**Kick-off memo: painting robot arm on a raised rail**

Builders of car paint lines are asking us for a six-axis painting robot arm that travels on a raised rail beside the conveyor, so that the booth floor stays clear. It sprays charged two-pack solvent paint with a rotary bell. We plan 150 a year.

What they need:

- 15 kg carried at the wrist, and 2,900 mm from the first upright axis to the bell.
- Work inside door openings: at most 320 mm from the last bending joint to the bell's front.
- Along the last 1.3 m of arm before the bell, no hose or cable outside.
- At least 1.1 m of travel at 1.6 m/s, with the rail and its end stops inside a 3.0 m bay. Main arm joints at 115 degrees a second.
- The bell within 3 mm of its taught path.
- Eight colours or more, charged to at least 90 kV.

The booth gives 400 V, air at 6 bar and paint at up to 12 bar. Two columns stand 1,920 mm apart between centres. Each offers six M12 bolts, three across at 90 mm steps in two rows 180 mm apart. Robot and rail together must stay under 1,400 kg. The controller stands outside and is a separate project.

The air holds solvent vapour: zone 1 under IEC 60079. ISO 10218 applies to the robot.

Works cost should stay under 60,000 euros without the controller. We are a builder of special machines, not a volume plant. No single part may need more than 8,000 euros of tooling, and two fitters must be able to build a robot in a week.

## Design

The case that sizes nearly everything is the arm stretched out level with 15 kg at the wrist. I estimate 158 kg for the main arm with the elbow's drive, 80 kg for elbow and forearm, and 19 kg for wrist and atomizer. With the payload that asks about 2,820 N m of the shoulder and 980 of the elbow. These masses have to be confirmed on the scales.

**Beside the beam, not on it**

A robot standing on the beam would load the guides more kindly, but its first axis would be over the beam's centre. Hung from the side, that axis stands 740 mm nearer the car. I take the side and pay with an overturning moment of about 6.5 kN m at the guides. The two size 45 profile rails are 320 mm apart, so each rail sees 6.5/0.32 = 20 kN, or 10 kN a block.

The blocks stand 600 mm apart on a 910 mm carriage. A longer carriage would steady it further, but travel, carriage and shock absorbers share the 3.0 m bay.

About the beam's centre the moment is nearer 8 kN m, so the beam must resist twist. A closed 300 x 360 x 12 section has a torsion constant of about 3.9 x 10^8 mm4. Midway between the columns it turns 4 x 10^6 x 960/(80,000 x 3.9 x 10^8) = 0.12 mrad, or 0.5 mm at the bell. The same wall as an open profile would have less than a hundredth of that stiffness. Sawn S355 hollow section also suits the cost aim better than a box welded from plate.

A rack and a 33-tooth module 3 pinion move the carriage. The motor gives 22 N m and has a 10:1 head: 22 x 10 x 0.85/0.0495 = 3.8 kN at rest. A screw shifts the motor by 0.5 mm each way to set the backlash.

**Three metres of arm on one shoulder**

The main arm is 1,000 mm and the forearm 1,726. Two equal links of 1,363 would carry the elbow's reducer and motor, 30.5 kg, 363 mm further out. That adds 109 N m, which the shoulder does not have.

It has a 4 kW motor, a 23:101 gear pair and a 35:1 hollow cycloidal reducer: 22 x 101/23 x 35 x 0.85 = 2,874 N m at rest, with the reducer rated at 3,100. The elbow gets 8 x 90/23 x 37 x 0.85 = 985 N m through a smaller one rated at 980. Both only just hold the load. A spring balancer would relieve the shoulder, but it is one more mechanism to fit and protect in the booth, so I leave it out.

The first axis carries no weight in torque, but I give it the shoulder's whole drive. One reducer, gear, gear case and motor then serve twice, which helps cost and spares.

The gear pair comes before the reducer, so its play is divided by 35: 0.125/126/35 x 3,230 = 0.09 mm at the bell. It also puts the motor 155 mm to one side, leaving the middle open for cables.

Turret, main arm and elbow are hollow castings in A356. Iron in the same walls would weigh 2.7 times as much, and the shoulder has about 50 N m in hand. The turret's walls are 9 mm, but its floor is 18, because it carries the arm's moment into the lower reducer's ring.

For ISO 10218 the three main joints end on single-use crash dampers, 45 kN over 40 mm, or 1,800 J. The first axis at its 6,000 N m peak pushes with 6,000/0.212 = 28 kN, so the drive cannot crush one.

Backward, the shoulder stops 45 degrees past upright. At 60 the arm's top cover would press up to 12 mm into the energy chain, and a torn hose or cable could start a fire. From 45 a crushed damper lets the arm on by 11 degrees and still leaves about 50 mm.

**A hundred kilovolts in the wrist**

I design for 100 kV. An insulating atomizer would let me earth the wrist, but its metal turbine starts only 64 mm from the tool face. A rule of 2.5 mm a kilovolt asks for 250. The bell would move out by 186 mm and break the 320 mm limit.

So the wrist is charged with the bell, and the forearm insulates both. It is a 184 mm square tube of phenolic laminate with a 10 mm wall. Between the wrist adapter and the earthed pumps lie 336 mm.

That also settles where the wrist's motors go. At the wrist they would need cables across the gap, and 9 kg about 1.5 m further out would add 130 N m at the shoulder. They stand in the elbow and drive through three laminate tubes.

Ring bevel gears turn the corners round a 65 mm bore, and all lines to the atomizer pass inside it. Bending has 2 x 10 x 58/18 x 0.85 x 0.97 = 53 N m at rest; 15 kg at 200 mm takes 29, and the 19 kg of wrist and atomizer, taken at 100 mm, another 19. The wrist's gears and shafts are case-hardened or tough steel, because their rings are slim.

**Vapour outside, air inside**

Flameproof motors would be heavier at every joint. Instead I purge the motors and housings with air and seal their covers on 3 mm foam squeezed to 2. A monitor removes power if pressure or flow fails.

Cables and hoses pass through hollow joints with bores of 92 mm at the first two and 62 at the elbow. Rubber clamps take their pull. The paint equipment's hoses and cables will not fit the elbow's bore too, so they leave the arm under a ramp, go round the elbow in an 86 x 68 sleeve and enter the forearm through a funnel. Paint hoses have no joint inside the purged housings. They run in two closed sheaths, so a burst drains outside. Changer, pumps and mixer sit on the forearm, close to the bell, so that little paint is lost at a colour change.

**Three robots a week**

The tooling limit rules out die casting and injection moulds. Sand castings need only patterns and cores, which ask for draft and 3 mm on machined faces. They go out for T6 treatment before machining. Large covers are thermoformed ABS, 3 mm thick; ramp, funnel and ribs are sintered PA12. Gears are hobbed, milled or broached, then hardened and ground in their seats. Reducers, motors, guides, turbine and pumps are bought.

The rail is built first, then carriage, turret, main arm and elbow. Forearm and wrist are built aside and bolted on, so the two fitters can work in parallel. Cables, paint equipment and covers follow. In service the atomizer comes off with one union nut, and the elbow's motor draws off with its plate while the forearm stays bolted. The brake goes with it, so the service manual has the forearm propped first, against up to 980 N m, and the whole arm, against 2,820, before the shoulder's motor comes out.

**What holds and what does not**

- Payload: to be tested. The margin is 2% at the shoulder and nil at the elbow, where the reducer's rating equals the load, on estimated masses. If the scales show more, the shoulder needs the spring balancer and the elbow a larger drive.
- Reach: met, 3,230 mm against 2,900.
- Last joint to bell: met, 282 mm against 320.
- No outside lines: met over the last 1.5 m.
- Travel: met, 1,330 mm between the absorbers, or 1,310 before the limit sensor trips. Bay: met, 2,650 mm over the absorbers against 3,000.
- Rail speed: to be tested. 1.6 m/s needs 3,090 rpm, just over the 3,000 at which the motor gives its 4 kW. If it can't hold that, a 34-tooth pinion, with the motor's seat 1.5 mm lower, brings it to 2,996 and still passes through the 110 mm seat.
- Main joints at 115 degrees a second: met at the first axis, whose motor turns 115/6 x 35 x 101/23 = 2,946 rpm and lifts nothing; to be tested at shoulder and elbow. The elbow's 985 N m only just cover its 980, on estimated masses. At the shoulder 4 kW gives 4,000 x 0.85/2.0 = 1,700 N m continuously, and the stretched arm asks 2,820. The drive peaks at 6,000, and the joint's whole 155 degrees last only 155/115 = 1.3 s, so the motor's heat over a painting cycle decides. If it runs too hot, the shoulder needs a stronger motor under a deeper cover.
- Path within 3 mm: to be tested. Tooth play on the bending axis alone is (0.075/43.5 + 0.12/57) x 282 = 1.1 mm at the bell. At rest its laminate tube twists by up to 48/8,000 x 282 = 1.7 mm more. What teaching takes out of that, and what acceleration and the other joints add, must be worked out; past 3 mm, the tubes must be stiffer.
- Colours: met, nine. Charge at the bell: to be tested. The supply gives 100 kV, but its 100 megohm resistor takes 10 kV at 100 µA. If painting draws more, the supply needs a higher voltage.
- Booth supplies: met, with 400 V motors, 10 bar air regulators and paint fittings for 20 bar. Column bolts: the pattern is met, six M12 threads a column. With about 10 kN m at the beam's back, all on one column, an upper bolt sees 10/0.18/3 = 19 kN; the bolts' class has to be agreed for that.
- Mass: not shown yet. 600 + 140 + 220 x 2.4 = 1,268 kg is 9% under 1,400, but estimated; the parts must be weighed.
- IEC 60079: missed, until an interlock keeps the charged wrist from sparking in the vapour. The rest, with the purged motors and housings, is to be tested. ISO 10218: to be tested.
- Works cost and tooling: not costed. I need quotes before release, first for reducers and large patterns. A week for two fitters: to be tested.

Some limits stay open. The high voltage must be off during a colour change and wherever the wrist comes within 250 mm of earthed metal. A spark could light the vapour, so a safety-rated interlock on joint positions, the car's place on the conveyor and changer valves must cut it early enough for the wrist to discharge. Will the buyer accept uncharged paint inside door openings, where the car body is often that close? Until the answer is in, charged work there isn't met; after a no, the wrist's insulation must be designed anew. Waterborne paint would short the bell to earth.

How early the interlock must cut has still to be worked out for each speed: the wrist takes 1.3 s to discharge, and the rail alone can carry it over the whole travel in 1.33/1.6 = 0.83 s. So has the way it reads the conveyor and the valves. The interlock is not in the model that follows, and I won't release the robot without it.

design.py (build123d, millimetres) builds the pieces and their assembly, and ends with product, the parts list, where each made piece names the folder of its shop programs. Its other words: bodies: what moves as one, the first standing still; joins: how the copies of a body hold; joints: a tree, each at 0 in the pose drawn; after: joints that move first; stops: copies that meet at the end of a range; loops: pins that close a linkage; couples: gears, screws, belts and cables; cables: drawn only; order: each copy with the way it comes from, and how far; show: about six seconds of the product at work; stands: false if it is held, hung or bolted down; mounted: what a wall, door or bench holds; along: threaded on before the wire is fixed; limp: a chain's hinge; slings: cloth or cord fast to two bodies; yearly: how many are made in a year; spec: the ratings, loads, sizes and flows of such a product; drives: what moves each axis; tools: tool points with their payload. Part 1 of 6:

FILE: design.py
"""Six-axis painting robot on a raised rail, with a rotary bell atomizer."""
import math
from collections import defaultdict
from functools import cache
from typing import NamedTuple

from build123d import *


# ---------------------------------------------------------------- Outlines and features
# An outline is a list of circles (u, v, r), taken anticlockwise and joined by tangents; a negative r is a hollow bend.
# Seen along "x" u and v are y and z, along "y" x and z, along "z" x and y.


def point(axis, u, v, w):
    return Vector({"x": (w, u, v), "y": (u, w, v), "z": (u, v, w)}[axis])


def polar(r, angle, centre=(0, 0)):
    return centre[0] + r * math.cos(math.radians(angle)), centre[1] + r * math.sin(math.radians(angle))


def bolt_circle(r, count, start=0, centre=(0, 0)):
    return [polar(r, start + 360 * k / count, centre) for k in range(count)]


def grid(us, vs):
    return [(u, v) for u in us for v in vs]


def disc(d, centre=(0, 0)):
    return [(*centre, d / 2)]


def shifted(ring, by):
    return [(u + by[0], v + by[1], *rest) for u, v, *rest in ring]


def corners(points):
    """The outline through corner points (u, v, radius)."""
    ring = []
    for a, b, c in zip(points[-1:] + points, points, points[1:] + points[:1]):
        r = b[2] if len(b) > 2 else 0
        p, q = (Vector(*a[:2]) - Vector(*b[:2])).normalized(), (Vector(*c[:2]) - Vector(*b[:2])).normalized()
        turn = q.cross(p).Z
        centre = Vector(*b[:2]) + (p + q) * (r / abs(turn) if r else 0)
        ring.append((centre.X, centre.Y, math.copysign(r, turn)))
    return ring


def oblong(u0, u1, v0, v1, r=0):
    return corners([(u0, v0, r), (u1, v0, r), (u1, v1, r), (u0, v1, r)])


def square(size, r=0, centre=(0, 0)):
    return shifted(oblong(-size / 2, size / 2, -size / 2, size / 2, r), centre)


def swung(spot, angle):
    return polar(math.hypot(*spot), math.degrees(math.atan2(spot[1], spot[0])) + angle)


def normals(ring):
    """The outward normal of the tangent that leaves each circle, in degrees."""
    return [math.degrees(math.atan2(b[1] - a[1], b[0] - a[0]) - math.acos(max(-1, min(1, (a[2] - b[2]) / math.dist(a[:2], b[:2])))))
            for a, b in zip(ring, ring[1:] + ring[:1])]


def inset(ring, by, least=3):
    if len(ring) == 1:
        return [(*ring[0][:2], ring[0][2] - by)]
    out, leaves = [], normals(ring)
    for (u, v, r), a, b in zip(ring, leaves[-1:] + leaves, leaves):
        turn = (b - a) % 360
        new = r - by if r < 0 or r - by >= min(least, r) else min(least, r)
        out.append((*polar((r - by - new) / math.cos(math.radians(turn / 2)), a + turn / 2, (u, v)), new))
    return out


def segments(ring):
    """Lines (start, end) and arcs (start, middle, end) of an outline."""
    if len(ring) == 1:
        return [tuple(polar(ring[0][2], a + k, ring[0]) for k in (0, 90, 180)) for a in (0, 180)]
    out, leaves = [], normals(ring)
    for c, following, a, b in zip(ring, ring[1:] + ring[:1], leaves[-1:] + leaves, leaves):
        turn = (b - a) % 360 if c[2] > 0 else -((a - b) % 360)
        if abs(c[2]) > 1e-9:
            out.append(tuple(polar(c[2], a + turn * k, c) for k in (0, 0.5, 1)))
        if math.dist(polar(c[2], b, c), polar(following[2], b, following)) > 1e-6:
            out.append((polar(c[2], b, c), polar(following[2], b, following)))
    return out


def round_about(ring, count, start=0.0):
    """Spots at even steps round an outline."""
    path = wire("z", ring, 0)
    return [tuple(round(c) for c in tuple(path.position_at((k + start) / count))[:2]) for k in range(count)]


def band(path, width):
    """The outline of a strip along a centre line of corner points (u, v, radius)."""
    ways = [(Vector(*b[:2]) - Vector(*a[:2])).normalized() for a, b in zip(path, path[1:])]
    sides = [], []
    for spot, p, q in zip(path, ways[:1] + ways, ways + ways[-1:]):
        right = Vector(p.Y + q.Y, -p.X - q.X) * (width / 2 / (1 + p.dot(q)))
        for side, sign in zip(sides, (1, -1)):
            r = spot[2] + sign * math.copysign(width / 2, p.cross(q).Z) if len(spot) > 2 else 0
            side.append((spot[0] + sign * right.X, spot[1] + sign * right.Y, r))
    return corners(sides[0] + sides[1][::-1])


def wire_of(axis, parts, at):
    spots = [[point(axis, *p, at) for p in part] for part in parts]
    return Wire([Edge.make_line(*p) if len(p) == 2 else Edge.make_three_point_arc(*p) for p in spots])


def wire(axis, ring, at):
    if len(ring) == 1:
        return Wire.make_circle(ring[0][2], Plane(point(axis, *ring[0][:2], at), point(axis, 1, 0, 0), point(axis, 0, 0, 1)))
    return wire_of(axis, segments(ring), at)


def sketch(axis, ring, at):
    return Face(wire(axis, ring, at))


def prism(axis, ring, start, end):
    return Solid.extrude(sketch(axis, ring, start), point(axis, 0, 0, end - start))


def pad(axis, ring, start, end, mode=Mode.ADD):
    """Extrudes an outline in the part that is being built."""
    extrude(sketch(axis, ring, start), amount=abs(end - start), dir=point(axis, 0, 0, end - start).normalized(), mode=mode)


def lofted(axis, *levels):
    return Solid.make_loft([wire(axis, ring, at) for ring, at in levels], ruled=True)


def drafted(axis, ring, start, end, parting, angle=None):
    """An outline that is widest at the parting and narrows by the draft toward both ends."""
    slope = math.tan(math.radians(angle or DRAFT))
    levels = sorted({start, end} | ({parting} if min(start, end) < parting < max(start, end) else set()))
    return lofted(axis, *((inset(ring, abs(at - parting) * slope), at) for at in levels))


def edges_at(shape, axis, at):
    k = "xyz".index(axis)
    return [e for e in shape.edges() if all(abs(tuple(e @ t)[k] - at) < 1e-3 for t in (0, 0.5, 1))]


def rounded(solid, axis, radius, *ends):
    return solid.fillet(radius, [e for at in ends for e in edges_at(solid, axis, at)])


def turned_outline(profile):
    """(r, z) anticlockwise; a third size is a chamfer, or a radius if negative. Square outside corners get the lead-in."""
    points = []
    for a, b, c in zip(profile[-1:] + profile, profile, profile[1:] + profile[:1]):
        p, q = Vector(*a[:2]) - Vector(*b[:2]), Vector(*c[:2]) - Vector(*b[:2])
        plain = b[0] > 0 and q.cross(p).Z > 0 and abs(p.dot(q)) < 1e-6 and min(p.length, q.length) > 1.4
        size = b[2] if len(b) > 2 else LEAD_IN * plain
        points += [tuple(Vector(*b[:2]) + w.normalized() * size)[:2] for w in (p, q)] if size > 0 else [(*b[:2], -size)]
    return corners(points)


def lathe_section(profile):
    return sketch("y", turned_outline(profile), 0)


def spun(profile, axis="z", centre=(0, 0)):
    """A profile (r, distance along the axis) turned about an axis."""
    solid = Solid.revolve(lathe_section(profile), 360, Axis.Z)
    return solid.moved(Location(Plane(point(axis, *centre, 0), point(axis, *polar(1, SEAM), 0), point(axis, 0, 0, 1))))


def steps(*rows):
    """One side of a turned profile from rows (diameter, from, to)."""
    return [(d / 2, z) for d, start, end in rows for z in (start, end)]


def sleeve(outside, inside=()):
    """A turned profile from the rows of its outside and of its bore, both going up."""
    return steps(*outside) + (steps(*inside)[::-1] or [(0, outside[-1][2]), (0, outside[0][1])])


class Pocket(NamedTuple):
    """Milled from top to floor within an outline and round an island; fit: a seat that is finished to size."""
    axis: str
    top: float
    floor: float
    ring: list
    island: list = None
    fit: bool = False

    def solids(self):
        room = prism(self.axis, self.ring, self.top, self.floor)
        return [room - prism(self.axis, self.island, self.top, self.floor) if self.island else room]


class Holes(NamedTuple):
    """kind: "tap", "clear" (for a screw of size d), "countersunk", "spot", "ream" or "drill"; sink: depth of the counterbore;
    turns: the holes are repeated at these angles about Z; place: the frame that they are given in; fine: a fine thread's pitch."""
    axis: str
    top: float
    floor: float
    spots: list
    d: float
    kind: str = "clear"
    sink: float = 0
    turns: tuple = (0,)
    place: Location = Location()
    fine: float = 0

    @property
    def pitch(self):
        return self.fine or PITCH[self.d]

    @property
    def drill(self):
        if self.kind == "tap":
            return round(self.d - self.pitch + 0.001, 1)
        return CLEARANCE[self.d] if self.kind in ("clear", "countersunk") else self.d

    @property
    def depth(self):
        return abs(self.top - self.floor)

    @property
    def drilled(self):
        return self.depth + (3 * self.pitch if self.kind == "tap" else {"spot": 0, "ream": 2}.get(self.kind, 0.5))

    def mouths(self):
        """A place at each mouth, z pointing out of the hole."""
        out = point(self.axis, 0, 0, self.top - self.floor)
        return [self.place * Rot(0, 0, a) * Location(Plane(point(self.axis, *s, self.top), point(self.axis, *polar(1, SEAM), 0), out)) for a in self.turns for s in self.spots]

    def solids(self):
        r = self.drill / 2
        if self.kind == "tap":
            mouth = [(r, -self.depth), (self.d / 2, -self.depth), (self.d / 2, 0)]
        elif self.kind == "countersunk":
            mouth = [(r, r - COUNTERSINK * self.d / 2), (COUNTERSINK * self.d / 2, 0)]
        else:
            mouth = [(r, -self.sink), (COUNTERBORE[self.d] / 2, -self.sink), (COUNTERBORE[self.d] / 2, 0)] if self.sink else [(r, 0)]
        hole = Solid.revolve(sketch("y", corners([(0, -self.drilled - r * DRILL_POINT * (self.kind != "spot")), (r, -self.drilled), *mouth, (0, 0)]), 0), 360, Axis.Z)
        return [hole.moved(place) for place in self.mouths()]


def machine(features):
    """Cuts pockets and holes in the part that is being built."""
    for feature in features:
        add(feature.solids(), mode=Mode.SUBTRACT, clean=False)


def tapped(axis, top, way, spots, d, depth):
    return Holes(axis, top, top + way * depth, spots, d, "tap")


def dowel_slot(axis, top, floor, at, d, fixed=(0, 0)):
    """As wide as its dowel; it points at the spigot or the dowel that fixes the place, and takes up the error in their distance."""
    toward = math.degrees(math.atan2(fixed[1] - at[1], fixed[0] - at[0]))
    return Pocket(axis, top, floor, [(*polar(side * DOWEL_SLIDE, toward, at), d / 2) for side in (-1, 1)])


def hole_and_slot(axis, top, floor, spots, d):
    """For a pair of dowels."""
    hole, slot = spots
    return [Holes(axis, top, floor, [hole], d, "ream"), dowel_slot(axis, top, floor, slot, d, hole)]


class Fitting(NamedTuple):
    """A straight screw-in fitting on z = 0. A round one is tightened by a key in its bore; a nose carries the bore on through the hose plate."""
    thread: tuple
    stud: float
    d: float
    height: float
    bore: float
    hexagon: bool = False
    nose: float = 0

    def ports(self, axis, top, way, spots, depth=0):
        d, pitch = self.thread
        return Holes(axis, top, top + way * (depth or self.stud + 1), spots, d, "tap", fine=pitch * (pitch != PITCH[d]))


class Gear(NamedTuple):
    module: float
    teeth: int
    start: float
    end: float

    @property
    def pitch(self):
        return self.module * self.teeth / 2

    @property
    def tip(self):
        return self.pitch + self.module


def half_tooth(module, teeth, r, thinner):
    """Half the angle that an involute tooth takes at radius r, in degrees."""
    pressure = math.radians(PRESSURE_ANGLE)
    at_r = math.acos(min(module * teeth / 2 * math.cos(pressure) / r, 1))
    return math.degrees((math.pi / 2 - thinner / module) / teeth + math.tan(pressure) - pressure - math.tan(at_r) + at_r)


def tooth_outline(gear, internal=False):
    """Lines and arcs round a spur gear with a tooth on +X, or round the hole of an internal gear with a gap there."""
    m, thinner = gear.module, BACKLASH * gear.module * (-1 if internal else 1)
    root, tip = (gear.pitch - 0.85 * m, gear.pitch + 1.25 * m) if internal else (gear.pitch - 1.25 * m, gear.tip)
    base = max(root, gear.pitch * math.cos(math.radians(PRESSURE_ANGLE)))
    parts = []
    for k in range(gear.teeth):
        def on(r, side, k=k):
            return polar(r, 360 * k / gear.teeth + side * half_tooth(m, gear.teeth, r, thinner))
        flanks = [[(on(root, s), on(base, s))] * (base > root) + [tuple(on(r, s) for r in (base, (base + tip) / 2, tip))] for s in (-1, 1)]
        parts += flanks[0] + [(on(tip, -1), on(tip, 1))] + [f[::-1] for f in flanks[1][::-1]] + [(on(root, 1), on(root, -1, k + 1))]
    return parts


def cut_teeth(gear):
    """Cuts the gaps of a spur gear in the part that is being built."""
    gaps = Face(wire("z", disc(2 * gear.tip + 4), gear.start), [wire_of("z", tooth_outline(gear), gear.start)])
    extrude(gaps, amount=gear.end - gear.start, dir=(0, 0, 1), mode=Mode.SUBTRACT)


def meshed(driver, phase, bearing, follower):
    """The angle of a gear that stands at this bearing from the driver."""
    return bearing + 180 + 180 / follower.teeth + (bearing - phase) * driver.teeth / follower.teeth


def seen(frame, spots, axis):
    """Spots of a frame's XY plane as they lie along an axis."""
    keep = {"x": (1, 2), "y": (0, 2), "z": (0, 1)}[axis]
    return [tuple(tuple((frame * Pos(*s[:2])).position)[k] for k in keep) + tuple(s[2:]) for s in spots]


def frame(origin, z, x):
    return Location(Plane(origin, x, z))


def extruded_piece(axis, ring, start, end, cuts=()):
    with BuildPart() as piece:
        pad(axis, ring, start, end)
        machine(cuts)
    return piece.part


def turned_piece(profile, cuts=(), gear=None):
    with BuildPart() as piece:
        revolve(lathe_section(profile), Axis.Z)
        if gear:
            cut_teeth(gear)
        machine(cuts)
    return piece.part


class Flat(NamedTuple):
    """A plate that is cut by laser, with its windows and its later holes; brushed: the edges of its outline are broken."""
    axis: str
    ring: list
    start: float
    end: float
    windows: tuple = ()
    cuts: tuple = ()
    brushed: bool = False


def rims(shape, axis, *ends):
    return [edge for at in ends for edge in edges_at(shape, axis, at)]


def flat_piece(flat):
    with BuildPart() as plate:
        pad(flat.axis, flat.ring, flat.start, flat.end)
        if flat.brushed:
            chamfer(rims(plate.part, flat.axis, flat.start, flat.end), EDGE_BREAK)
        for window in flat.windows:
            pad(flat.axis, window, flat.start, flat.end, Mode.SUBTRACT)
        machine(flat.cuts)
    return plate.part


def gasket(axis, face, way, ring, window, spots, screw=5):
    """Closed-cell nitrile foam, drawn at its free thickness; the cover squeezes it by a third."""
    return Flat(axis, ring, *sorted((face, face + way * GASKET_T)), [window, *(disc(CLEARANCE[screw], at) for at in spots)])


class Bent(NamedTuple):
    """A strip that is bent along its centre line, from start to end wide."""
    axis: str
    path: list
    thickness: float
    start: float
    end: float
    cuts: tuple = ()


def bent_piece(strip):
    tips = [point(strip.axis, *strip.path[k][:2], (strip.start + strip.end) / 2) for k in (0, -1)]
    with BuildPart() as piece:
        pad(strip.axis, band(strip.path, strip.thickness), strip.start, strip.end)
        across = [edge for edge in piece.edges() for tip in tips if (edge.center() - tip).length < 0.6 * strip.thickness]
        chamfer(rims(piece.part, strip.axis, strip.start, strip.end) + across, EDGE_BREAK)
        machine(strip.cuts)
    return piece.part


# ---------------------------------------------------------------- Shop standards
PITCH = {3: 0.5, 4: 0.7, 5: 0.8, 6: 1, 8: 1.25, 10: 1.5, 12: 1.75, 16: 2, 24: 3}
CLEARANCE = {3: 3.4, 4: 4.5, 5: 5.5, 6: 6.6, 8: 9, 10: 11, 12: 13.5, 16: 17.5}
COUNTERBORE = {3: 6.5, 4: 8, 5: 10, 6: 11, 8: 15, 10: 18, 12: 20, 16: 26}
CAP_HEAD = {3: (5.5, 2.5), 4: (7, 3), 5: (8.5, 4), 6: (10, 5), 8: (13, 6), 10: (16, 8), 12: (18, 10), 16: (24, 14)}  # ISO 4762: head, key
BUTTON_HEAD = {3: (5.7, 2), 4: (7.6, 2.5), 5: (9.5, 3), 6: (10.5, 4), 8: (14, 5), 10: (17.5, 6)}  # ISO 7380
COUNTERSINK = 2.24  # ISO 10642
DRILL_POINT = math.tan(math.radians(31))
LEAD_IN = 0.5
EDGE_BREAK = 0.2  # on cut edges that a hand meets; sheet and sawn pieces are too large to tumble and are brushed at the bench
SEAM = 37
DRAFT = 1.2
STOCK = 3  # left on cast faces that are machined
PRESSURE_ANGLE = 20
BACKLASH = 0.025  # of the module, off each gear of a pair
PLAY = 0.05  # a side, inside bought units
SLIP, LARGE_SLIP = 0.04, 0.16  # off a spigot's diameter
TIGHT = 0.04  # on a pressed seat's diameter
RETAINED = 0.08  # off the diameter of a pin that is set with retaining compound
SNUG = 0.01  # under a small ball bearing, and on either ring of a slim one, which a tighter seat would bind
SEATED = 0.02  # N6, round a ball bearing's outer ring
CLAMP_GAP = 0.2  # by which a clamping ring stays off its seat, so that its screws bear on the bearing's ring
DOWEL = (8, 24)  # of the rack and of the forearm
DOWEL_SLIDE = 1  # each way, of a dowel in its slot
COVER_WALL = 3
COVER_RIM = 16
GASKET_T, GASKET_GAP = 3, 2  # free and fitted
PURGE_FITTING, CABLE_GLAND = Fitting((10, 1), 8, 12, 16, 4), Fitting((12, 1.5), 8, 15, 20, 6, True)

# ---------------------------------------------------------------- Axes
# x and y count from axis 1
SHOULDER = (225, 490)
ARM_LENGTH, ARM_DIP = 1000, 5.5
ELBOW = polar(ARM_LENGTH, -ARM_DIP)  # from the shoulder
FOREARM_LENGTH, FOREARM_OFFSET = 1726, 40
WRIST_OFFSET = 170  # from axis 4 to axis 6
TURN_RANGE, SHOULDER_RANGE, ELBOW_RANGE = (-95, 95), (-135, 20), (-80, 75)
# Half a degree past each end of these ranges the link meets a crash damper
# At full speed and reach, with payload, rotor and weight, axes 1, 2 and 3 bring 1,570, 1,670 and 390 J; a damper gives way at 45 kN, which no drive reaches, and takes 1,800 J.
OVERRUN, DAMPER_D, DAMPER_L, DAMPER_STROKE, DAMPER_STUD = 0.5, 25, 64, 40, 14
PIN_HEAD, PIN_SHANK, SHOULDER_PIN_HEAD, SHOULDER_PIN_SHANK, PIN_BOSS, GROOVE_W, GROOVE_R = (32, 32), (40, 70), (32, 38), (56, 44), (92, 82), 36, 6.5
TURN_PIN, ELBOW_PIN = (212, 180), (156, -20)  # radius, angle
# Axes 1, 2 and 3 are zeroed by a gauge pin through a reamed hole in each link, the shoulder at 15 degrees; the wrist by marks and the tool's dowel
GAUGE_PIN, TURN_ZERO, SHOULDER_ZERO, SHOULDER_ZERO_AT, ELBOW_ZERO = 8, polar(222, 15), (128, -236), 15, polar(174, 215)

# ---------------------------------------------------------------- Rail
RAIL_START, RAIL_LENGTH = -710, 2400  # one module
RAIL_END = RAIL_START + RAIL_LENGTH
BEAM_AT, BEAM_W, BEAM_H, BEAM_WALL, BEAM_R = (-740, -108), 300, 360, 12, 55
BEAM = shifted(oblong(-BEAM_W / 2, BEAM_W / 2, -BEAM_H / 2, BEAM_H / 2, BEAM_R), BEAM_AT)
BEAM_TOP, BEAM_BOTTOM, BEAM_FACE = BEAM_AT[1] + BEAM_H / 2, BEAM_AT[1] - BEAM_H / 2, BEAM_AT[0] + BEAM_W / 2
END_PLATE_T = 10
BED_T, BED_Z, BED_SHOULDER = 20, (-307, 71), 5
BED_FACE = BEAM_FACE + BED_T
GUIDE_SEAT = BED_FACE - BED_SHOULDER
GUIDE_Z = (43, -277)
GUIDE_W, GUIDE_H, GUIDE_PITCH, BLOCK_H, BLOCK_W, BLOCK_L = 45, 38, 105, 60, 120, 140  # profile rail size 45, flanged blocks
BLOCK_Y, BLOCK_SPOTS = (-300, 300), grid((-40, 40), (-50, 50))
GUIDE_SPOTS = [RAIL_START + 45 + GUIDE_PITCH * k for k in range(23)]
RAIL_PINION = Gear(3, 33, 53, 80)
RAIL_DRIVE_AT = (340, -150)
RACK_W, RACK_H, RACK_TEETH, RACK_BEFORE = 30, 29, 166, 27
RACK_PITCH = math.pi * RAIL_PINION.module
RACK_START = RAIL_DRIVE_AT[0] - RACK_BEFORE * RACK_PITCH
RACK_LINE = RAIL_DRIVE_AT[1] + RAIL_PINION.pitch
RACK_BACK = RACK_LINE - RAIL_PINION.module + RACK_H
RACK_SPOTS = [(RACK_START + 32 + 125 * k, RACK_BACK - 11) for k in range(13)]
RACK_DOWELS = shifted(RACK_SPOTS[:1], (62, 0)) + shifted(RACK_SPOTS[-1:], (-62, 0))
PINION_WAY = oblong(80, 1630, -206, RACK_LINE + 10, 11)
MESH_PLAY, JACK_BLOCK, JACK_GAP, JACK_SCREW = 0.5, (50, 16, 16), 2, (6, 20)  # a screw lifts the motor in its slot to set the backlash
TRAVEL = (-150, 1180)
STOP_Z, STOP_T, STOP_W, STOP_H = -172, 30, 80, 84
ABSORBER_D, ABSORBER_L, ABSORBER_STROKE, ABSORBER_FLANGE, ABSORBER_SPOTS = 45, 125, 50, (56, 12), grid((-21, 21), (-21, 21))
LIMIT_AT, LIMIT_GAP, LIMIT_LEAD, CAM_L, CAM_W, CAM_T = (-205, -224), 2, 10, 100, 16, 6  # the sensor trips this lead before an absorber is touched
TRAY_T, TRAY_W, TRAY_H = 3, 314, 35
DUCT_T, DUCT_X, DUCT_H = 2, (-785, -661), 55
DUCT_SPOTS = grid((-751, -695), (RAIL_START + 60, RAIL_START + RAIL_LENGTH / 2, RAIL_END - 60))
CHAIN_X, CHAIN_W, CHAIN_T, CHAIN_TOP = -737, 300, 120, 576
CHAIN_PITCH, CHAIN_LINKS, CHAIN_TURN, CHAIN_LIMIT, CHAIN_FIXED = 100, 13, 30, 45, 270  # a link bends 30 degrees in the loop, 45 at most
CHAIN_SKIN, CHAIN_LAP, CHAIN_PIN, CHAIN_EYE = 8, 9, 30, 49
CHAIN_LOW = BEAM_TOP + TRAY_T + CHAIN_T / 2 + 0.5
CHAIN_SPOTS = [grid((CHAIN_X - 90, CHAIN_X + 90), [y]) for y in (CHAIN_FIXED - 75, -410)]

# ---------------------------------------------------------------- Carriage
PLATE_X, PLATE_Y, PLATE_Z, PLATE_CORNER = (-542, -492), (-480, 430), (-720, 113), 62
CARRIAGE_FACE = PLATE_X[1]
BRACKET_SPOTS, BRACKET_DOWELS = grid((-145, 145), (-50, -185, -420, -600)), [(-145, -110), (145, -510)]
CATCH_AT, CATCH_D, CATCH_LENGTH = (-420, -373), 56, 249
EDGE_PLUGS = grid([sum(PLATE_X) / 2], (-361, -440))
MAST_T = 12
MAST = corners([(-533, -10, 5), (-492, -10, 5), (-492, 73), (-469, 73, 5), (-490, 178), (-446, 182, 3), (-446, 221, 3), (-498, 215), (-514, 277, 10), (-531, 294),
                (-586, 621, 5), (-870, 621, 5), (-887, 604, 5), (-887, 576), (-712, 576, 5), (-712, 395, 20), (-696, 384, 3), (-696, 345, 16), (-640, 345), (-594, 315, 10),
                (-594, 298, 3), (-692, 298, 3), (-692, 252, 3), (-594, 252, 5), (-565, 243, 20), (-545, 200, 40), (-533, 116, 5), (-570, 92, 5), (-570, 74, 3), (-533, 74, 3)])
MAST_SPOTS, MAST_EYES = grid([-504], (15, 55, 95)), [disc(14, (-677, 364)), disc(20, (-571, 303))]
DRIVER_Y, DRIVER_H, DRIVER_WALL = 120, 40, 6
REGULATORS, REGULATOR_D, REGULATOR_SPOTS = [(-630, 551), (-723, 469), (-610, 395)], 80, [(26, -16), (26, 16)]
MONITOR_AT, MONITOR = (-415, -6), (158, 100, 57)
BOX_T, PANEL_T, BOX_Y, BOX_R, BOX_SEAT = 3, 4, (-400, -174), 4, CARRIAGE_FACE + GASKET_GAP
BOX_TOP, BOX_BOTTOM, BOX_FRONT, BOX_BEVEL = -181, -690, -209, ((-271, -181), (-209, -316))
BOX_FOOT, MONITOR_HOLES, GROMMET_D = 28, grid((-466, -438), (-378, -350, -322)), 20
BOX_SPOTS = grid((-380, -290, -200), (BOX_TOP + 17, BOX_BOTTOM - 17))
CABLE_HOLE, CABLE_HOLE_AT = 100, (-370, -400)
CABLE_LID_HOLES, CABLE_LID_SPOTS = [polar(34, a, CABLE_HOLE_AT) for a in (180, 130, 230, 280)], bolt_circle(61, 4, 45, CABLE_HOLE_AT)
EARTH_AT = (-290, -380)
# bulkhead housings of sizes 24B and 16B: flange, between the screws, cut-out
PORT_W, PORT_TALL, PORT_SHORT, PORT_STEP = (43, 32, 35), (140, 130, 112), (113, 103, 86), 66
TALL_PORTS = [(-449 + PORT_STEP * k, -288) for k in range(3)]
SHORT_PORTS = [(-416 + PORT_STEP * k, -460) for k in range(3)] + [(-449 + PORT_STEP * k, -610) for k in range(4)]

# ---------------------------------------------------------------- Bracket and hose guide
BRACKET_HALF, BRACKET_WALL, BRACKET_EDGE, BRACKET_FLANGE = 170, 12, 55, 45
BRACKET_TOP, RING_D, RING_UNDER = -2, 474, -62
BRACKET = corners([(-620, -682, 70), (-141, -682, 70), (-141, -460, 20), (101, -320, 70), (101, 90, 70), (-620, 90, 70)])
BOWL_PLAN = corners([(-700, -175), (105, -175, 165), (105, 175, 165), (-700, 175)])
BRACKET_RIB = [(-486, -90), (-262, -166)]
BOWL_PLUGS, BELT, BELT_T = [(-107, -136), (35, -136)], oblong(-178, 106, -207, -115, 6), 3
FRONT_PLUGS = grid((-70, 70), [-557])
RELIEF_AT, RELIEF_Z, RELIEF_DROP = (172, 0), -40, 76  # the purge air leaves by a cross drilling
RELIEF_TAP, TAP_GLAND_AT = (0, -66, 12), (-100, -98)  # the tap behind the valve's measuring orifice, and where its tube goes in
GUIDE_T, SPINE_W, SPINE_X, SPINE_R = 4, 60, 253, 440
SPINE_SPOTS, SPINE_TIE_AT = grid((-17, 17), [-24]), (-278, 0)
HOOP_W, HOOP_LENGTH, HOOP_R, HOOP_PIVOT, HOOP_ANGLES = 35, 400, 130, (-226, -226), (0, -33, -61)
HOOP_SPOTS = (16, 50)
HANGER = corners([(-254, -184, 20), (-222, -243.5, 8), (-149, -243.5), (-149, -208.5), (-187, -208.5, 3), (-187, -188, 8), (-230, -163, 20), (-234, -116, 5), (-217, -110, 5), (-217, -61, 12),
                  (-180, -61, 3), (-180, -6, 3), (-254, -6, 3)])
HANGER_SPOTS = [(-196, -21), (-214, -222)]


# ---------------------------------------------------------------- Main drives
class Drive(NamedTuple):
    """A hollow cycloidal reducer with its centre gear, along z from the output face; the motor lies toward +x."""
    ratio: int
    length: float
    flange: tuple  # diameter, from, to
    case: float
    carrier: float
    hub: float
    pipe: float
    case_bolts: tuple  # spots, size
    carrier_bolts: tuple
    hub_screws: tuple
    gear: Gear
    bearing: tuple  # bore, outside, width
    seal: tuple
    reach: float  # to the motor
    dowel: tuple  # clocks the carrier on its link
    bolt_length: float  # of the carrier's bolts, which go two diameters into the link
    boss: float  # the link's thickness there

    @property
    def seat(self):
        return self.flange[2]

    @property
    def bearing_at(self):
        return self.gear.end + 4

    @property
    def top(self):
        return self.bearing_at + self.bearing[2] + self.seal[2]


class Motor(NamedTuple):
    """A servomotor behind z = 0, its shaft toward +z."""
    flange: float
    length: float
    spigot: tuple  # diameter, height
    circle: float
    screw: int
    shaft: tuple  # diameter, from, to
    key: tuple  # width, height over the shaft

    @property
    def spots(self):
        return bolt_circle(self.circle / 2, 4, 45)


MOTOR_PINION = Gear(2.5, 23, 0, 28)
IDLER = Gear(2.5, 71, 97, 122)
BIG_GEAR, SMALL_GEAR = Gear(2.5, 101, 124, 149), Gear(2.5, 90, 97, 122)
IDLER_AT = SMALL_GEAR.pitch + IDLER.pitch
BIG = Drive(35, 110, (364, 30, 60), 316, 264, 166, 100, (bolt_circle(170, 16, 11.25), 12), ([polar(100, a + b) for a in (90, 210, 330) for b in (-22, 0, 22)], 16),
            (bolt_circle(74, 6), 8), BIG_GEAR, (120, 150, 16), (100, 120, 12), BIG_GEAR.pitch + MOTOR_PINION.pitch, polar(100, 30), 120, 50)
SMALL = Drive(37, 80, (250, 20, 40), 210, 184, 126, 70, (bolt_circle(115, 12, 15), 10), ([polar(77, a + b) for a in (0, 120, 240) for b in (-18, 0, 18)], 12),
              (bolt_circle(55, 6), 6), SMALL_GEAR, (90, 115, 13), (70, 90, 10), IDLER_AT + IDLER.pitch + MOTOR_PINION.pitch, polar(77, 60), 80, 38)
PILOT, PIPE_WALL, PIPE_FLANGE, PIPE_KEY_DEPTH = 3, 4, (20, 5), 12.5
LOOM_CLAMP_T, LOOM_CLAMP_OVERSIZE, LOOM_GRIP, LOOM_NOTCHES = 20, 2, 0.5, (8, 24)  # the notches' diameter and pitch
PIPE_GROOVE, PIPE_CORD = (10, 13.4), 2.5  # its O-ring is squeezed by a fifth
MAIN_MOTOR = Motor(155, 230, (130, 3.5), 165, 10, (28, 30, 58), (8, 3))
ELBOW_MOTOR = Motor(130, 215, (110, 3.5), 145, 8, (28, 16, 44), (8, 3))
RAIL_MOTOR = Motor(150, 330, (110, 38), 165, 10, (36, 39, RAIL_PINION.start), None)
OUTPUT_D, OUTPUT_PILOT, OUTPUT_SPOTS = 80, (40, 5), bolt_circle(31.5, 12)  # its output flange, ISO 9409-1, 63 mm
WRIST_MOTOR = Motor(62, 185, (50, 3), 70, 5, (14, 28, 55), (5, 2))
GEAR_CASE = [(0, 0, 148), (220, -66, 15), (220, 66, 15)]
GEAR_CASE_SPOTS, GEAR_CASE_DOWELS = [polar(140, a) for a in (48, 92, 136, 224, 268, 312)], [polar(140, a) for a in (70, 246)]
ELBOW_CASE = [(0, 0, 136), (SMALL.reach, 0, 110)]
ELBOW_CASE_SPOTS = [polar(126, a) for a in (90, 150, 210, 270)] + [(170, -112), (170, 112)] + [polar(100, a, (SMALL.reach, 0)) for a in (-75, 0, 75)]
MOTOR_PLATE_T, ELBOW_CASE_DOWELS = 12, [(-127, 0), (260, 100)]
MANIFOLD_SPOTS = [(-105, -30), (-105, 30)]
PLUG_STUD = 16
OUTPUT_1, OUTPUT_2, OUTPUT_3 = -30, -90, 97  # the reducers' output faces: z, y, y
MOTOR_2_ANGLE, MOTOR_3_ANGLE = 223.5, 149
DRIVE_1 = frame((0, 0, OUTPUT_1), (0, 0, 1), (0, 1, 0))
DRIVE_2 = frame((0, OUTPUT_2, 0), (0, -1, 0), point("y", *polar(1, MOTOR_2_ANGLE), 0))  # from the shoulder
DRIVE_3 = frame((0, OUTPUT_3, 0), (0, 1, 0), point("y", *polar(1, MOTOR_3_ANGLE), 0))  # from the elbow

# ---------------------------------------------------------------- Turret
TURRET_WALL, TURRET_UNDER, DECK = 9, 2, 250
TURRET_FLOOR = 18  # it carries the arm's moment from the drum to the reducer's ring
CHEEK_IN, CHEEK_OUT, TEARDROP_FACE, TEARDROP_TOP = -152, -338, -345, -516
TURRET_PLAN = corners([(-381, CHEEK_OUT, 328), (520, CHEEK_OUT, 20), (520, -120, 20), (199, -120, 20), (199, 292, 150), (-381, 292, 290)])
DRUM = oblong(-460, 201, -60, DECK + 9, 24)
CHEEK = [(150, 100, 58), (240, 400, 165), (200, 560, 145), (-440, 150, 45)]
CHEEK_BEVEL = ((20, 2), (370, 300), 130, -200)  # its line on the front, how far it moves out, and by which y
SKIRT = ((RING_D / 2, TURRET_UNDER), (196, 72))
TEARDROP = [(0, -60, 180), (-60, -2, 262), (0, 58, 178), (-206, -240, 180), (-256, -290, 112)]  # from the shoulder
TEARDROP_FLAT = [(0, -28, 84), (-26, 0, 120), (0, 28, 84), (-226, -234, 104), (-256, -264, 65)]
DECK_OPENING = corners([(-160, -128, 120), (160, -128, 120), (160, 150, 60), (96, 262, 20), (-96, 262, 20), (-160, 150, 60)])
DECK_LID = corners([(-180, -149, 100), (180, -149, 100), (180, 170, 80), (108, 284, 40), (-172, 284, 150), (-342, 160, 65), (-342, 45, 40), (-180, 45, 15)])
DECK_LID_SPOTS = grid((-170, 170), (-40, 30, 135)) + grid((-45, 45), [-139]) + grid((-135, 135), (-112, 215)) + grid((-80, 0, 80), [273]) + [(-290, 120)]
DECK_LID_T, MOTOR_WINDOW = 6, corners([(-158, 68, 20), (98, 68, 32), (98, 258, 46), (-98, 258, 20), (-158, 150, 60)])
HOOD = corners([(-322, 63, 50), (104, 63, 36), (104, 266, 50), (-165, 266, 140), (-322, 150, 55)])
HOOD_SEAT, HOOD_TOP, HOOD_DRAFT = DECK + GASKET_GAP + DECK_LID_T, 435, 4
TURRET_FRONT, LOWER_DAMPER, DAMPER_NOTCH, DAMPER_BACKING = 203, (171, -122, 228), (-97, 194), 30  # the damper's foot; the notch's side and floor

# ---------------------------------------------------------------- Main arm, from the shoulder
ARM_WALL, ARM_FRONT, ARM_WAIST, ARM_PARTING, ARM_EDGE = 11, -100, 55, 36, 18
ARM_REAR = OUTPUT_3 + SMALL.length
ARM_CRANK = (330, 555)
HUB_D, HUB_FACE, BOSS_FACE, ARM_PAD = 416, -145, 105, 236
ARM = [(0, 0, 206), (150, -178, 30), (662, -182, -80), (915, -146, 132), (*ELBOW, 184), (835, 139, 100), (95, 179, 60)]
ARM_BOX = [(0, 0, 206), (150, -178, 30), (604, -81, 30), (728, -50, 30), (925, 165, 25), (835, 189, 50), (95, 179, 60)]
GAP_EDGE = [(1300, -420), (1300, 300), (1080, 300), (888, 69, 150), (747, -75, 30)]
ELBOW_GAP = corners([(600, -420), *GAP_EDGE, (600, -112)])
ARM_BEVEL, UNDER_ARM = 22, corners([(195, -420), *GAP_EDGE, (195, -197)])
STOP_LUG = corners([(108, -258, 6), (188, -281, 6), (202, -222, 6), (120, -150, 6), (70, -170, 6)])
BACK_LUG, UPPER_DAMPER = oblong(72, 160, 166, 246, 8), (77, -127, 222)  # the damper's foot on this lug
BACK_LUG_MEETS = (UPPER_DAMPER[0] - DAMPER_L - SHOULDER_PIN_HEAD[0] / 2, UPPER_DAMPER[2])  # where the stop pin lies when it meets that damper
SHOULDER_PIN, CHEEK_ZERO = shifted([swung(BACK_LUG_MEETS, OVERRUN - SHOULDER_RANGE[0]), swung(SHOULDER_ZERO, -SHOULDER_ZERO_AT)], SHOULDER)
TYPE_PAD = oblong(150, 226, -52, 42, 6)
SHOULDER_OPENING, MOTOR_OPENING, SHOULDER_LID_T = 220, 178, 2
HOSE_OPENING, LOOM_OPENING = oblong(375, 470, 116, 200, 25), disc(44, (862, 168))
LID_AT, LID_SIZE, LID_H = (572, 41), 102, 16
RAMP_X, RAMP_Z, RAMP_OUT, RAMP_MOUTH = (212, 470), (62, 92, ARM_PAD), -182, 521
RAMP_SPOTS, RAMP_TOP_SPOTS, SHELF_SPOTS = [(262, 57), (370, 69), (495, 81)], grid((235, 365, 500), [227]), [(545, 105), (695, 105)]
RAMP_FOOT = corners([(RAMP_X[0], RAMP_Z[0] - 2, 10), (237, 44, 6), (RAMP_MOUTH, 72, 6), (RAMP_MOUTH, ARM_PAD, 4), (RAMP_X[0] - 12, ARM_PAD, 4)])
RAMP_RIB = [(474, 100, 3), (461, 222, 3)]
SHELF_X, SHELF_Z, SHELF_T = (525, 713), (95, 123), 3
HOSE_PATH = [(480, 168), (745, 168, 250), (880, 200, 110), (972, 40, 260), (978, -140, 130), (1063, -298)]
HOSE_W, HOSE_Y, SLEEVE_WALL = 86, (-176, -108), 2
BUNG_X, BUNG_GROOVE, BUNG_OVERSIZE, SLEEVE_START = (483, 503), 2, 2, 505
TOP_COVER_Y, TOP_COVER_H = (-84, 52), 99
TOP_COVER_X = ((205, 853), (365, 798))  # at its rim and its top
TOP_COVER_NOSE = (372, 20)  # from where it narrows toward the shoulder, and by how much a side
GEAR_COVER = [(*ELBOW, 168), (862, 168, 52), (*polar(SMALL.reach, MOTOR_3_ANGLE, ELBOW), 142)]
GEAR_COVER_H = 140
EQUIPMENT_Y = -16
BOARD_AT, BOARD_SIZE, BOARD_T, BOARD_LIFT = 335, (70, 50), 1.6, 8
BOARD_SPOTS = grid((-31, 31), (-21, 21))
CASCADE_AT, CASCADE = 545, (220, 56, 52)
VALVES_AT, VALVES = 730, (80, 60, 55)
TOP_HOLES = [(398, -34), (398, 2)]

# ---------------------------------------------------------------- Forearm, from the elbow
ELBOW_WALL, ELBOW_Y, ELBOW_FOOT = 9, (-102, OUTPUT_3 + PILOT), -292
ELBOW_SIDE = [(0, 0, 188), (-152, -242, -90), (-32, -330, 30), (152, -330, 30), (128, -200, 60)]
ELBOW_NUB = disc(20, polar(191, 24))
ELBOW_HUB_D, HAUNCH_D, HAUNCH_T = SMALL.carrier + 8, 340, 20  # the rear wall thickens toward the hub, for the forearm's side loads
ELBOW_FLOOR, ELBOW_OPENING = 34, corners([(-54, -39, 10), (20, -86, 10), (106, -86, 10), (106, 86, 10), (20, 86, 10), (-54, 39, 10)])  # cored, 5 clear of the wrist motors
PLUG_OPENING = corners([(-30, -256, 15), (140, -256, 15), (52, -72, 15), (-30, -122, 15)])  # behind the funnel, to reach the wrist motors
TUBE_SIZE, TUBE_R, TUBE_WALL, BOND = 184, 40, 10, 0.15
TUBE = square(TUBE_SIZE, TUBE_R, (FOREARM_OFFSET, 0))
FLANGE, FLANGE_T, SPIGOT_L = oblong(-58, 176, -99, 99), 25, 45
FLANGE_SPOTS = grid((FOREARM_OFFSET - 86, FOREARM_OFFSET + 86), (-88, 88)) + [(160, -55), (160, 55)]
FLANGE_DOWELS = [(-20, 82), (150, -20)]
TUBE_TOP, ADAPTER_TOP = ELBOW_FOOT - FLANGE_T, 330  # the adapter counts from axis 5
TUBE_FOOT, TUBE_FACE = ADAPTER_TOP - FOREARM_LENGTH, FOREARM_OFFSET + TUBE_SIZE / 2
SHELL = corners([(-200, -1600, 30), (100, -1600, 30), (287, -1012, 200), (287, -545, 140), (150, -245, 30), (-200, -245, 30)])
SHELL_X, SHELL_Z, SHELL_DRAFT, SHELL_SEAM = -8, (-1440, -329), 3, 1
SHELL_TRIM = corners([(SHELL_X, -1402), (132, SHELL_Z[0]), (400, SHELL_Z[0]), (400, SHELL_Z[1]), (SHELL_X, SHELL_Z[1])])
BULGE_X, BULGE_OUT, BULGE_END, PANEL_RISE, PANEL_END = 6, -185, -725, 12, -1388
SHELL_SPOTS = [(2, -380), (2, -790), (2, -1090), (2, -1335)]
FUNNEL = corners([(BULGE_X, SHELL_Z[1] + 1, 5), (184, SHELL_Z[1] + 1, 5), (178, -264, 30), (95, -147, 5), (BULGE_X, -195, 5)])
FUNNEL_PLATE = corners([(-78, -288, 8), (175, -288, 8), (175, -262, 8), (70, -30, 8), (-45, -100, 8), (-128, -180, 8)])
FUNNEL_PAD, FUNNEL_SPOTS, FUNNEL_CREASE = ((-54, -205), 30, 78, 120), [(66, -52), (118, -160), (-8, -279), (-39, -114), (156, -274)], -262
FUNNEL_SEAL = corners([(-50, -288, 8), (170, -288, 8), (170, -252, 8), (70, -30, 8), (-50, -104, 8)])
CHANGER_AT, CHANGER, CHANGER_VALVES = -660, (70, 50, 180), (-64, -32, 0, 32, 64)
PUMP_AT, PUMP_Y, PUMP = -900, (-27, 27), (200, 50, 58)
BANK_AT, BANK, VALVE_BOX, VALVE_BOX_WALL, VALVE_BOX_TOP = -470, (110, 96, 26), (104, 90, 34), 11, 4
MIXER_AT, MIXER = (-1110, 38), (60, 24, 24)
HOSE_HOLES, SILENCERS_AT = (-1075, -1115), (-1160, -1200)
RIBS_AT, RIB_T, RIB_FOOT, RIB_WEB, RIB_SCREWS_Y, SEAM_SCREW_Y = {"Upper": -375, "Middle": -766, "Lower": -1270}, 16, (104, 6), (60, 40), (-44, 44), 11

# ---------------------------------------------------------------- Wrist, from the point where axes 4 and 5 meet
BORE = 65
LINER_D, LINER_OVERLAP = 38, 25  # the insulating liner in that bore, and how far it reaches past the charged adapter
ROOT_D, ROOT_Z, PLATE_TOP, PLATE_END, PLATE_PILOT = 184, (79, 202), 208, 228, 164
MAIN_RING, OUTER_RING, TOOL_RING, INNER_RING = (150, 166, 8), (110, 126, 8), (100, 116, 8), (70, 86, 8)
SHAFT_BEARING = IDLER_BEARING = (20, 42, 12)  # 6004
PORT_FACE, SEAT_END, HUB_END, LARGE_HUB_END, BEVEL_SEAT = 85, 82, 66, 78, 52
RING_GEAR, GEAR_5, GEAR_6 = Gear(1.5, 94, 112, 126), Gear(1.5, 58, 130, 142), Gear(1.5, 58, 146, 158)
WRIST_PINIONS = {4: Gear(1.5, 18, 115, 127), 5: Gear(1.5, 18, 129.5, 142.5), 6: Gear(1.5, 18, 145.5, 158.5)}
SHAFT_ANGLES, SHAFT_CIRCLE = {4: 180, 5: 60, 6: 300}, GEAR_5.pitch + WRIST_PINIONS[5].pitch
SHAFT_SPOTS = [polar(SHAFT_CIRCLE, a) for a in SHAFT_ANGLES.values()]
PLATE_UNDER, ROOT_SCREWS_Z, SHAFT_TOP = 162, 186, 259
# Each insulating shaft gives 780 N m/rad: 21,000 at axis 4 and 8,000 at axes 5 and 6. It floats endwise on its motor's key.
SHAFT_END_D, KEYED_L, BONDED_L, END_FLOAT, DRIVE_TUBE = 34, 27, 40, 2, (45, 7.5)
BEVEL_MODULE, BEVEL_WIDTH, BEVEL_TIP, BEVEL_ROOT, BEVEL_BACKLASH = 3, 10, 0.9, 1.1, 0.06
LARGE_BEVEL, SMALL_BEVEL = 38, 30
GEAR_PHASE = 180 / GEAR_5.teeth  # so that the gears of axes 5 and 6 pass all three pinions on their way in
# Each bevel gear is pressed on its tube and driven by a dowel (large) or a tongue (small). Their angles about axes 4, 5 and 6:
BEVELS_4, LARGE_BEVEL_5, SMALL_BEVEL_5, BEVEL_6 = 90, 180 / LARGE_BEVEL - 90, 180 / SMALL_BEVEL - 90, 180 / SMALL_BEVEL + 180
TONGUE_W, TONGUE_L, TONGUE_D, BEVEL_DOWEL_R = 10, 5, 68.6, 49
NECK_SPOTS, RING_GEAR_SPOTS = bolt_circle(69, 8, 22.5), bolt_circle(76, 8)
KNUCKLE_SPOTS, SLEEVE_SPOTS, NOSE_SPOTS, SPINDLE_SPOTS = bolt_circle(69, 8, 22.5), bolt_circle(49, 6), bolt_circle(64, 6), bolt_circle(42, 6)
PLATE_SPOTS = [polar(68, a + b) for a in (0, 120, 240) for b in (-18, 18)]
KNUCKLE_D, NOSE_D, NOSE_FACE, HEAD_Y = 150, 140, 79, (98, 243)
SLEEVE_END = WRIST_OFFSET - HUB_END
TOOL_FACE, TOOL_DOWEL = 101, [(0, 42)]

# ---------------------------------------------------------------- Atomizer, along axis 6 from axis 5
NUT_THREAD, SHROUD_THREAD, BELL_THREAD = (130, 2), (120, 2), (16, 1)
COLLAR_START, COLLAR_END, NUT_END, SHROUD_SEAT, TURBINE_AT, NOSE_END, BELL_END, BELL_D = 107, 114, 124, 144, 165, 254, 282, 72
TURBINE_SPOTS, JETS, JET_D, JET_Z = bolt_circle(34, 4), bolt_circle(BELL_D / 2 + 1.5, 40), 1.2, (232, 239)  # the shaping air blows just outside the bell's rim
PORT_CIRCLE = 23.5
BEARING_AIR, TURBINE_AIR, SHAPING_AIR, BRAKE_AIR = bolt_circle(PORT_CIRCLE, 4, 45)
EXHAUSTS, HIGH_VOLTAGE, FIBRES, PAINT_WAYS, PILOT_WAYS = bolt_circle(PORT_CIRCLE, 2), polar(PORT_CIRCLE, 270), grid((-4, 4), [22]), bolt_circle(8, 2, 90), bolt_circle(10, 2)
HOSE_FACE, SEAL_FACE, COLLAR_D, BODY_PILOT, HOSE_PLATE_SPOTS = 90, 110, 126, 72, bolt_circle(45, 3, 30)
AIR_SEAL, EXHAUST_SEAL, NEEDLE_SEAL, NOSE_SEAL, SHAPING_Z = (7, 2), (8, 2), (4, 1.5), (28, 3), 152
FITTING_STUD, FITTING_H, EXHAUST_HOSE, FIBRE_D, LIGHT_GUIDE_D = 16, 14, 10, 2.2, 5
PAINT_FITTING = Fitting((8, PITCH[8]), FITTING_STUD, 12, FITTING_H, 4, True)  # its long stud suits plastics
AIR_FITTING, EXHAUST_FITTING, PILOT_FITTING = Fitting((10, 1), 8, 14, 20, 5.5), Fitting((12, 1.5), 9, 16, 22, 7), Fitting((5, PITCH[5]), 6, 8, 14, 2)
NEEDLE_FITTING, FIBRE_FERRULE = Fitting((10, 1), 8, 12, 18, 4, True, 8), Fitting((5, PITCH[5]), 8, 7, 12, FIBRE_D, nose=4)
NEEDLE_D, NEEDLE_Z, NEEDLE_SPOTS = 30, (SEAL_FACE, 133, 144), bolt_circle(11, 2, 45)  # its foot, its shoulder and the end of its ferrule
PAINT_TUBE = (8, 3)


# ================================================================ Castings and covers
def box_beyond(axis, start, end, size=3000):
    return prism(axis, square(size), start, end)


def pipe_key(drive):
    """A dowel in the link keeps the loom's twist from turning the pipe."""
    return Holes("z", -PIPE_FLANGE[1], 0, [(drive.pipe / 2 + PIPE_FLANGE[0] / 4, 0)], 6.1, "drill")


def reducer_seat(drive, place, axis, face, way, recess):
    """On the link that the carrier drives: clearance floor, pilot, the pipe's recess and the carrier's threads."""
    top, (spots, size) = face + way * recess, drive.carrier_bolts
    return [Pocket(axis, top, face + way * PILOT, disc(drive.flange[0] + 10)),
            Pocket(axis, face + way * PILOT, face, disc(drive.carrier), fit=True),
            Pocket(axis, face, face - way * PIPE_FLANGE[1], disc(drive.pipe + PIPE_FLANGE[0] + 0.2)),
            tapped(axis, face, -way, seen(place, spots, axis), size, 2.25 * size),
            dowel_slot(axis, face, face - way * 21, *seen(place, [drive.dowel], axis), 12),
            Holes(axis, face - way * PIPE_FLANGE[1], face - way * PIPE_KEY_DEPTH, seen(place, pipe_key(drive).spots, axis), 6, "ream")]


DAMPER_REACH = (PIN_HEAD[0] / 2 + DAMPER_L) / 2  # half the chord from a pin's middle to the foot of the damper that it touches


def damper_angles(pin, low, high):
    """For a stop pin that swings between these angles: the way that it meets each damper, and the middle of the chord on which that lies."""
    r, angle = pin
    return [(way, angle + end + way * (OVERRUN + math.degrees(math.asin(DAMPER_REACH / r)))) for way, end in ((-1, low), (1, high))]


def stop_groove(pin, ends):
    """It follows the pin's circle; its ends stand square to the dampers."""
    r, across = pin[0], DAMPER_REACH - GROOVE_R
    first, second = ([(*swung((math.sqrt((r + side * way * (GROOVE_W / 2 - GROOVE_R)) ** 2 - across ** 2), way * across), angle), GROOVE_R) for side in (1, -1)] for way, angle in ends)
    return [(0, 0, r + GROOVE_W / 2 - 0.1), *second, (0, 0, GROOVE_W / 2 + 0.1 - r), *first]


def damper_seats(axis, pin, ends, height):
    """A place at each end of that groove, z pointing toward the pin."""
    out = math.sqrt(pin[0] ** 2 - (DAMPER_REACH - GROOVE_R) ** 2)
    return [frame(point(axis, *swung((out, way * DAMPER_REACH), angle), height), point(axis, *swung((0, -way), angle), 0), point(axis, 0, 0, 1)) for way, angle in ends]


def pin_seat(axis, face, way, spot, shank=PIN_SHANK):
    return Pocket(axis, face, face + way * shank[1], disc(shank[0], spot), fit=True)


def gauge_hole(axis, top, floor, spot):
    return Holes(axis, top, floor, [spot], GAUGE_PIN, "ream")


TURN_ENDS, ELBOW_ENDS = damper_angles(TURN_PIN, *TURN_RANGE), damper_angles(ELBOW_PIN, -ELBOW_RANGE[1], -ELBOW_RANGE[0])
ELBOW_RECESS = OUTPUT_3 + SMALL.seat - STOCK
TURN_GROOVE = Pocket("z", BRACKET_TOP, TURRET_UNDER - PIN_HEAD[1] - 2, stop_groove(TURN_PIN, TURN_ENDS))
ELBOW_GROOVE = Pocket("y", BOSS_FACE, ELBOW_Y[1] + PIN_HEAD[1] + 2, shifted(stop_groove(ELBOW_PIN, ELBOW_ENDS), ELBOW))
TURN_PIN_SEAT, ELBOW_PIN_SEAT = pin_seat("z", TURRET_UNDER, 1, polar(*TURN_PIN)), pin_seat("y", ELBOW_Y[1], -1, polar(*ELBOW_PIN))
SHOULDER_PIN_SEAT = pin_seat("y", CHEEK_IN, -1, SHOULDER_PIN, SHOULDER_PIN_SHANK)
LOWER_DAMPER_SEAT, UPPER_DAMPER_SEAT = tapped("x", LOWER_DAMPER[0], -1, [LOWER_DAMPER[1:]], 8, DAMPER_STUD + 3), tapped("x", UPPER_DAMPER[0], 1, [UPPER_DAMPER[1:]], 8, DAMPER_STUD + 3)
BELT_HALF = BRACKET_HALF + BELT_T


@cache
def bracket_skin():
    """The bracket as the pattern has it: it runs on into the core prints at the back and on top."""
    with BuildPart() as skin:
        add(rounded(drafted("y", BRACKET, -BRACKET_HALF, BRACKET_HALF, 0), "y", BRACKET_EDGE, -BRACKET_HALF, BRACKET_HALF))
        pad("z", BOWL_PLAN, -800, 200, Mode.INTERSECT)
        add(prism("z", disc(RING_D), RING_UNDER, 60) & drafted("y", oblong(-300, 300, RING_UNDER, 55, 10), -300, 300, 0))
        add(drafted("y", oblong(200, SPINE_X - GUIDE_T / 2 + STOCK, -56, 40, 6), -SPINE_W / 2, SPINE_W / 2, 0))
        add(drafted("y", BELT, -BELT_HALF, BELT_HALF, 0) & prism("z", inset(BOWL_PLAN, -BELT_T), -800, 200))
        add([drafted("y", disc(30, at), -110, -BELT_HALF - 1, -110, 5) for at in BOWL_PLUGS])
        add(drafted("y", [(*p, 7) for p in BRACKET_RIB], 5 - BRACKET_HALF, -BRACKET_HALF - 6, 5 - BRACKET_HALF, 10))
    return skin.part


@cache
def bracket_core():
    half, back = BRACKET_HALF - BRACKET_WALL, CARRIAGE_FACE + BRACKET_FLANGE
    with BuildPart() as core:
        add(rounded(drafted("y", inset(BRACKET, BRACKET_WALL), -half, half, 0), "y", BRACKET_EDGE - BRACKET_WALL, -half, half))
        pad("z", inset(BOWL_PLAN, BRACKET_WALL), -800, 200, Mode.INTERSECT)
        pad("z", oblong(back, 400, -400, 400), -800, BRACKET_TOP - 16, Mode.INTERSECT)
        pad("z", disc(RING_D - 60), OUTPUT_1 - BIG.boss, 0, Mode.SUBTRACT)
        pad("z", disc(RING_D + 4), TURN_GROOVE.floor - BRACKET_WALL, 0, Mode.SUBTRACT)
        pad("x", oblong(-118, 118, -630, -45, 40), back + 1, back - 70)
        pad("z", disc(BIG.pipe - 2 * PIPE_WALL), OUTPUT_1 - BIG.boss - 8, 20)
        pad("z", disc(BIG.flange[0] + 4), OUTPUT_1 + PILOT + STOCK, 20)
        pad("y", disc(CABLE_HOLE, CABLE_HOLE_AT), -BRACKET_HALF - 1, BRACKET_HALF + 1)
    return core.part


@cache
def bracket_casting():
    with BuildPart() as casting:
        add(bracket_skin())
        pad("z", oblong(CARRIAGE_FACE - STOCK, 400, -400, 400), -800, BRACKET_TOP, Mode.INTERSECT)
        add(bracket_core(), mode=Mode.SUBTRACT)
    return casting.part


def hoop_place(angle):
    """A hoop's front stands against the inside of the spine."""
    inner, centre = SPINE_R - GUIDE_T / 2, Vector(SPINE_X - SPINE_R, PLATE_Z[0] - GUIDE_T / 2 + SPINE_R)
    way = Vector(*polar(1, angle))
    edges = [Vector(*HOOP_PIVOT) + Vector(*polar(side * HOOP_W / 2, angle + 90)) - centre for side in (-1, 1)]
    reach = min(math.sqrt(inner ** 2 - e.cross(way).Z ** 2) - e.dot(way) for e in edges) if angle else SPINE_X - GUIDE_T / 2 - HOOP_PIVOT[0]
    return Pos(point("y", *polar(reach - HOOP_LENGTH, angle, HOOP_PIVOT), 0)) * Rot(0, -angle, 0)


HOOP_SCREWS = [s for a in HOOP_ANGLES for s in seen(hoop_place(a), [(x, 0) for x in HOOP_SPOTS], "y")] + HANGER_SPOTS
BRACKET_PLUGS = [tapped("y", -BELT_HALF - 1, 1, BOWL_PLUGS, 10, 20), tapped("x", -142, -1, FRONT_PLUGS, 6, 15)]
TAP_GLAND = CABLE_GLAND.ports("y", BRACKET_HALF, -1, [TAP_GLAND_AT], BRACKET_WALL + 4)
BRACKET_CUTS = [
    Pocket("x", CARRIAGE_FACE - STOCK, CARRIAGE_FACE, oblong(-200, 200, -710, 30, 15)),
    tapped("x", CARRIAGE_FACE, 1, BRACKET_SPOTS, 16, 30),
    Holes("x", CARRIAGE_FACE, CARRIAGE_FACE + 22, BRACKET_DOWELS, 12, "ream"),
    *reducer_seat(BIG, DRIVE_1, "z", OUTPUT_1, 1, BRACKET_TOP - OUTPUT_1),
    Pocket("x", SPINE_X + 3, SPINE_X - GUIDE_T / 2, oblong(-55, 55, -80, 20, 15)),
    tapped("x", SPINE_X - GUIDE_T / 2, -1, SPINE_SPOTS, 6, 12), tapped("y", BRACKET_HALF, -1, CABLE_LID_SPOTS, 5, 14),
    tapped("y", -BRACKET_HALF, 1, HOOP_SCREWS, 6, 14), tapped("y", BRACKET_HALF, -1, HOOP_SCREWS, 6, 14),
    *BRACKET_PLUGS, TAP_GLAND, TURN_GROOVE, gauge_hole("z", BRACKET_TOP, BRACKET_TOP - 12, TURN_ZERO),
    # from the hollow to the relief valve; the reducer and the spine, set in flange sealant, close the mouths of the two drillings
    Holes("x", SPINE_X - GUIDE_T / 2, RELIEF_DROP - 4, [(0, RELIEF_Z)], 13, "drill"), Holes("z", OUTPUT_1, OUTPUT_1 - BIG.boss - 2, [(RELIEF_DROP, 0)], 12, "drill"),
    tapped("z", RING_UNDER, 1, [RELIEF_AT], 16, 18)]


def make_bracket():
    with BuildPart() as bracket:
        add(bracket_casting())
        machine(BRACKET_CUTS)
    return bracket.part


def turret_body(wall):
    """Drum, sloping cheek and teardrop boss, less a wall; the pattern keeps what stands above the deck and below the foot as prints."""
    plan = prism("z", inset(TURRET_PLAN, wall), -100, 900)
    cheek = drafted("y", inset(CHEEK, wall), CHEEK_OUT - 10, 30, 0) & prism("z", inset(corners([(-381, CHEEK_OUT, 328), (520, CHEEK_OUT), (520, 292), (-381, 292, 290)]), wall), -100, 900)
    slope = max(cheek.faces(), key=lambda f: f.area * (f.geom_type == GeomType.PLANE and f.normal_at().Z > 0.5))
    cheek = cheek.fillet(22 - wall, [e for e in slope.edges() if e.center().Y < -100 and e.center().X < 60 and e.length > 100])
    (a, b), move, by = CHEEK_BEVEL[:2], *CHEEK_BEVEL[2:]
    out = Vector(b[1] - a[1], 0, a[0] - b[0]).normalized()
    bevel = Plane(point("y", *a, CHEEK_OUT), z_dir=out * (by - CHEEK_OUT) - Vector(0, move, 0)).offset(-wall)
    with BuildPart() as body:
        add(drafted("y", inset(DRUM, wall), CHEEK_OUT - 10, 300, 0) & plan)
        add(cheek)
        split(bisect_by=bevel, keep=Keep.BOTTOM)
        add(drafted("y", inset(shifted(TEARDROP, SHOULDER), wall - 5), TEARDROP_FACE - STOCK + (wall and 23), 32, 0))
    return body.part


@cache
def turret_skin():
    with BuildPart() as skin:
        add(turret_body(0))
        (foot, low), (neck, high) = SKIRT
        add(spun([(0, -40), (foot - 3, -40, 0), (foot, low), (neck, high), (0, high + 8)]))
    return skin.part
